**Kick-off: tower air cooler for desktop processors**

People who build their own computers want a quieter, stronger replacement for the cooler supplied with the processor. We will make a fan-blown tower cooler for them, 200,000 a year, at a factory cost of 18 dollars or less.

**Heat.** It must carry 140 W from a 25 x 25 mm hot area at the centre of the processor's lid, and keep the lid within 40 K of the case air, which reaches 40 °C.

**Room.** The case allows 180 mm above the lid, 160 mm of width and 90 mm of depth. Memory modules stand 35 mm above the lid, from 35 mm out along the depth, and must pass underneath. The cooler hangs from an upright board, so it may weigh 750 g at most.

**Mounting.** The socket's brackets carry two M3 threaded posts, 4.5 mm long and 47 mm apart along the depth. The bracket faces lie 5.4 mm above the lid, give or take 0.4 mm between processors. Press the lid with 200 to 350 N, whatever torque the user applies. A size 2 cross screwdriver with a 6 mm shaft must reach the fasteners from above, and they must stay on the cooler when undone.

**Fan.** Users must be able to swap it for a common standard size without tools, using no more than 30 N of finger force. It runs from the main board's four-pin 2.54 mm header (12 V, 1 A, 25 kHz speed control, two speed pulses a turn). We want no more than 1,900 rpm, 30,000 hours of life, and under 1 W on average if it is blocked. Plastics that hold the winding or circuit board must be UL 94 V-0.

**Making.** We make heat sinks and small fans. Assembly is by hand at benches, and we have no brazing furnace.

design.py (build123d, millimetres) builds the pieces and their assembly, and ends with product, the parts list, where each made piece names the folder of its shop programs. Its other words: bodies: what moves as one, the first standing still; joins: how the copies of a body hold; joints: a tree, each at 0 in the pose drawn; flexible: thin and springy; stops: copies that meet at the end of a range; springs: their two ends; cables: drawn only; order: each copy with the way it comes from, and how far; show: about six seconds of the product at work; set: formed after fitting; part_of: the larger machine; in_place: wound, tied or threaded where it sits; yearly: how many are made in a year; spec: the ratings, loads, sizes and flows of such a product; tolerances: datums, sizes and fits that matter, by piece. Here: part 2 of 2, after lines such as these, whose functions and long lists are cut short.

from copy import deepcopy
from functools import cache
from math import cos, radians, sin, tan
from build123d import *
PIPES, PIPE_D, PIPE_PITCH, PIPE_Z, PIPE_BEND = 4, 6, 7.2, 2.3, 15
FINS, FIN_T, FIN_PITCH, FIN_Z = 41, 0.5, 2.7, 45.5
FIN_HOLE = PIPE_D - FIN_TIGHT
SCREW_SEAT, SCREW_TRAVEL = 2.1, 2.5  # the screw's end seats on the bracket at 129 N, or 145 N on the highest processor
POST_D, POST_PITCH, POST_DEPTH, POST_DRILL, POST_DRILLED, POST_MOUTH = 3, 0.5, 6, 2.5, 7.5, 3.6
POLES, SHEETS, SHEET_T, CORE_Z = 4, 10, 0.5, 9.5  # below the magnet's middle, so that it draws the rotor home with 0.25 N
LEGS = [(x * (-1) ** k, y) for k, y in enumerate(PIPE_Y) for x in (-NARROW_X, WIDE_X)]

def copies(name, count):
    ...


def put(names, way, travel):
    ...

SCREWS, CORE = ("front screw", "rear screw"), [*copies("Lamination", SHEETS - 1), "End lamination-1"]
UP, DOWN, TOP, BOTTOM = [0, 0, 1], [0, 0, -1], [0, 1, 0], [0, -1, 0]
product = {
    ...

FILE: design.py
    "order": [
        {"put": ["Base-1"]}, put(copies("Heat pipe", PIPES), BOTTOM, 165), put(["Fin stack-1"], TOP, 120),  # then the contact face is skimmed
        *[{"put": [f"{piece}-{k + 1}"], "path": [[0, 16, 0], [0, 0, 25 * way]]} for piece in ("Spring", "Mounting screw") for k, way in enumerate((1, -1))],
        put(copies("E-clip", 2), [-1, 0, 0], 25), put(["Top cover-1"], TOP, 10),
        {"group": "core", "steps": [{"put": CORE[:1]}, *[put([c], UP, 5) for c in CORE[1:]]]},
        {"group": "stator", "steps": [
            {"put": ["Insulator-1"]}, put(copies("Terminal pin", 2), DOWN, 10), put(["@core"], UP, 10),
            put(["Insulator-2"], UP, 10), {"put": copies("Coil", POLES), "in_place": "wound"}, put(["Driver board-1"], DOWN, 10)]},
        {"group": "rotor", "steps": [
            {"put": ["Shaft-1"]}, put(["Impeller-1"], UP, 20),  # moulded round the shaft, not pushed on
            put(["Rotor cup-1"], DOWN, 25), put(["Ring magnet-1"], DOWN, 20), put(["Oil ring-1"], DOWN, 20), put(["Label-1"], UP, 5)]},
        {"group": "fan", "steps": [
            {"put": ["Fan frame-1"]}, put(["Sleeve bearing-1"], DOWN, 25), put(["@stator"], UP, 25), put(["@rotor"], UP, 25),
            put(["Split washer-1"], DOWN, 10), put(["Bearing plug-1"], DOWN, 5), put(["Label-2"], DOWN, 5),
            put(copies("Corner pad", 8)[:4], UP, 5), put(copies("Corner pad", 8)[4:], DOWN, 5)]},
        put(["@fan"], UP, 30), put(["Fan clip-1"], [1, 0, 0], 25), put(["Fan clip-2"], [-1, 0, 0], 25),
        put(["Fan plug-1"], UP, 30),  # crimped on the cable before that is soldered to the board, and hangs on it
        {"put": ["Cable band-1"], "in_place": "tied"},
    ],
    "show": [{"move": {name: 360 * SCREW_SEAT / POST_PITCH for name in SCREWS}, "seconds": 2},
             {"move": {"fan": 2880}, "seconds": 4, "steady": True}],
    # The fins' collars are ironed to size on their drawing punches
    "tolerances": {"Fin stack": {"features": [{"at": [x, y, FIN_PITCH], "d": FIN_HOLE, "size": [-0.04, 0.04]} for x, y in LEGS]}},
    "spec": {"volts": 12, "watts": 2.4, "grams": 670, "mates": [["Fan frame-1", "holes 105"], *[[c, "M3"] for c in copies("Mounting screw", 2)]],
             "loads": [{"on": c, "newtons": 160, "way": BOTTOM} for c in copies("Mounting screw", 2)]},
}
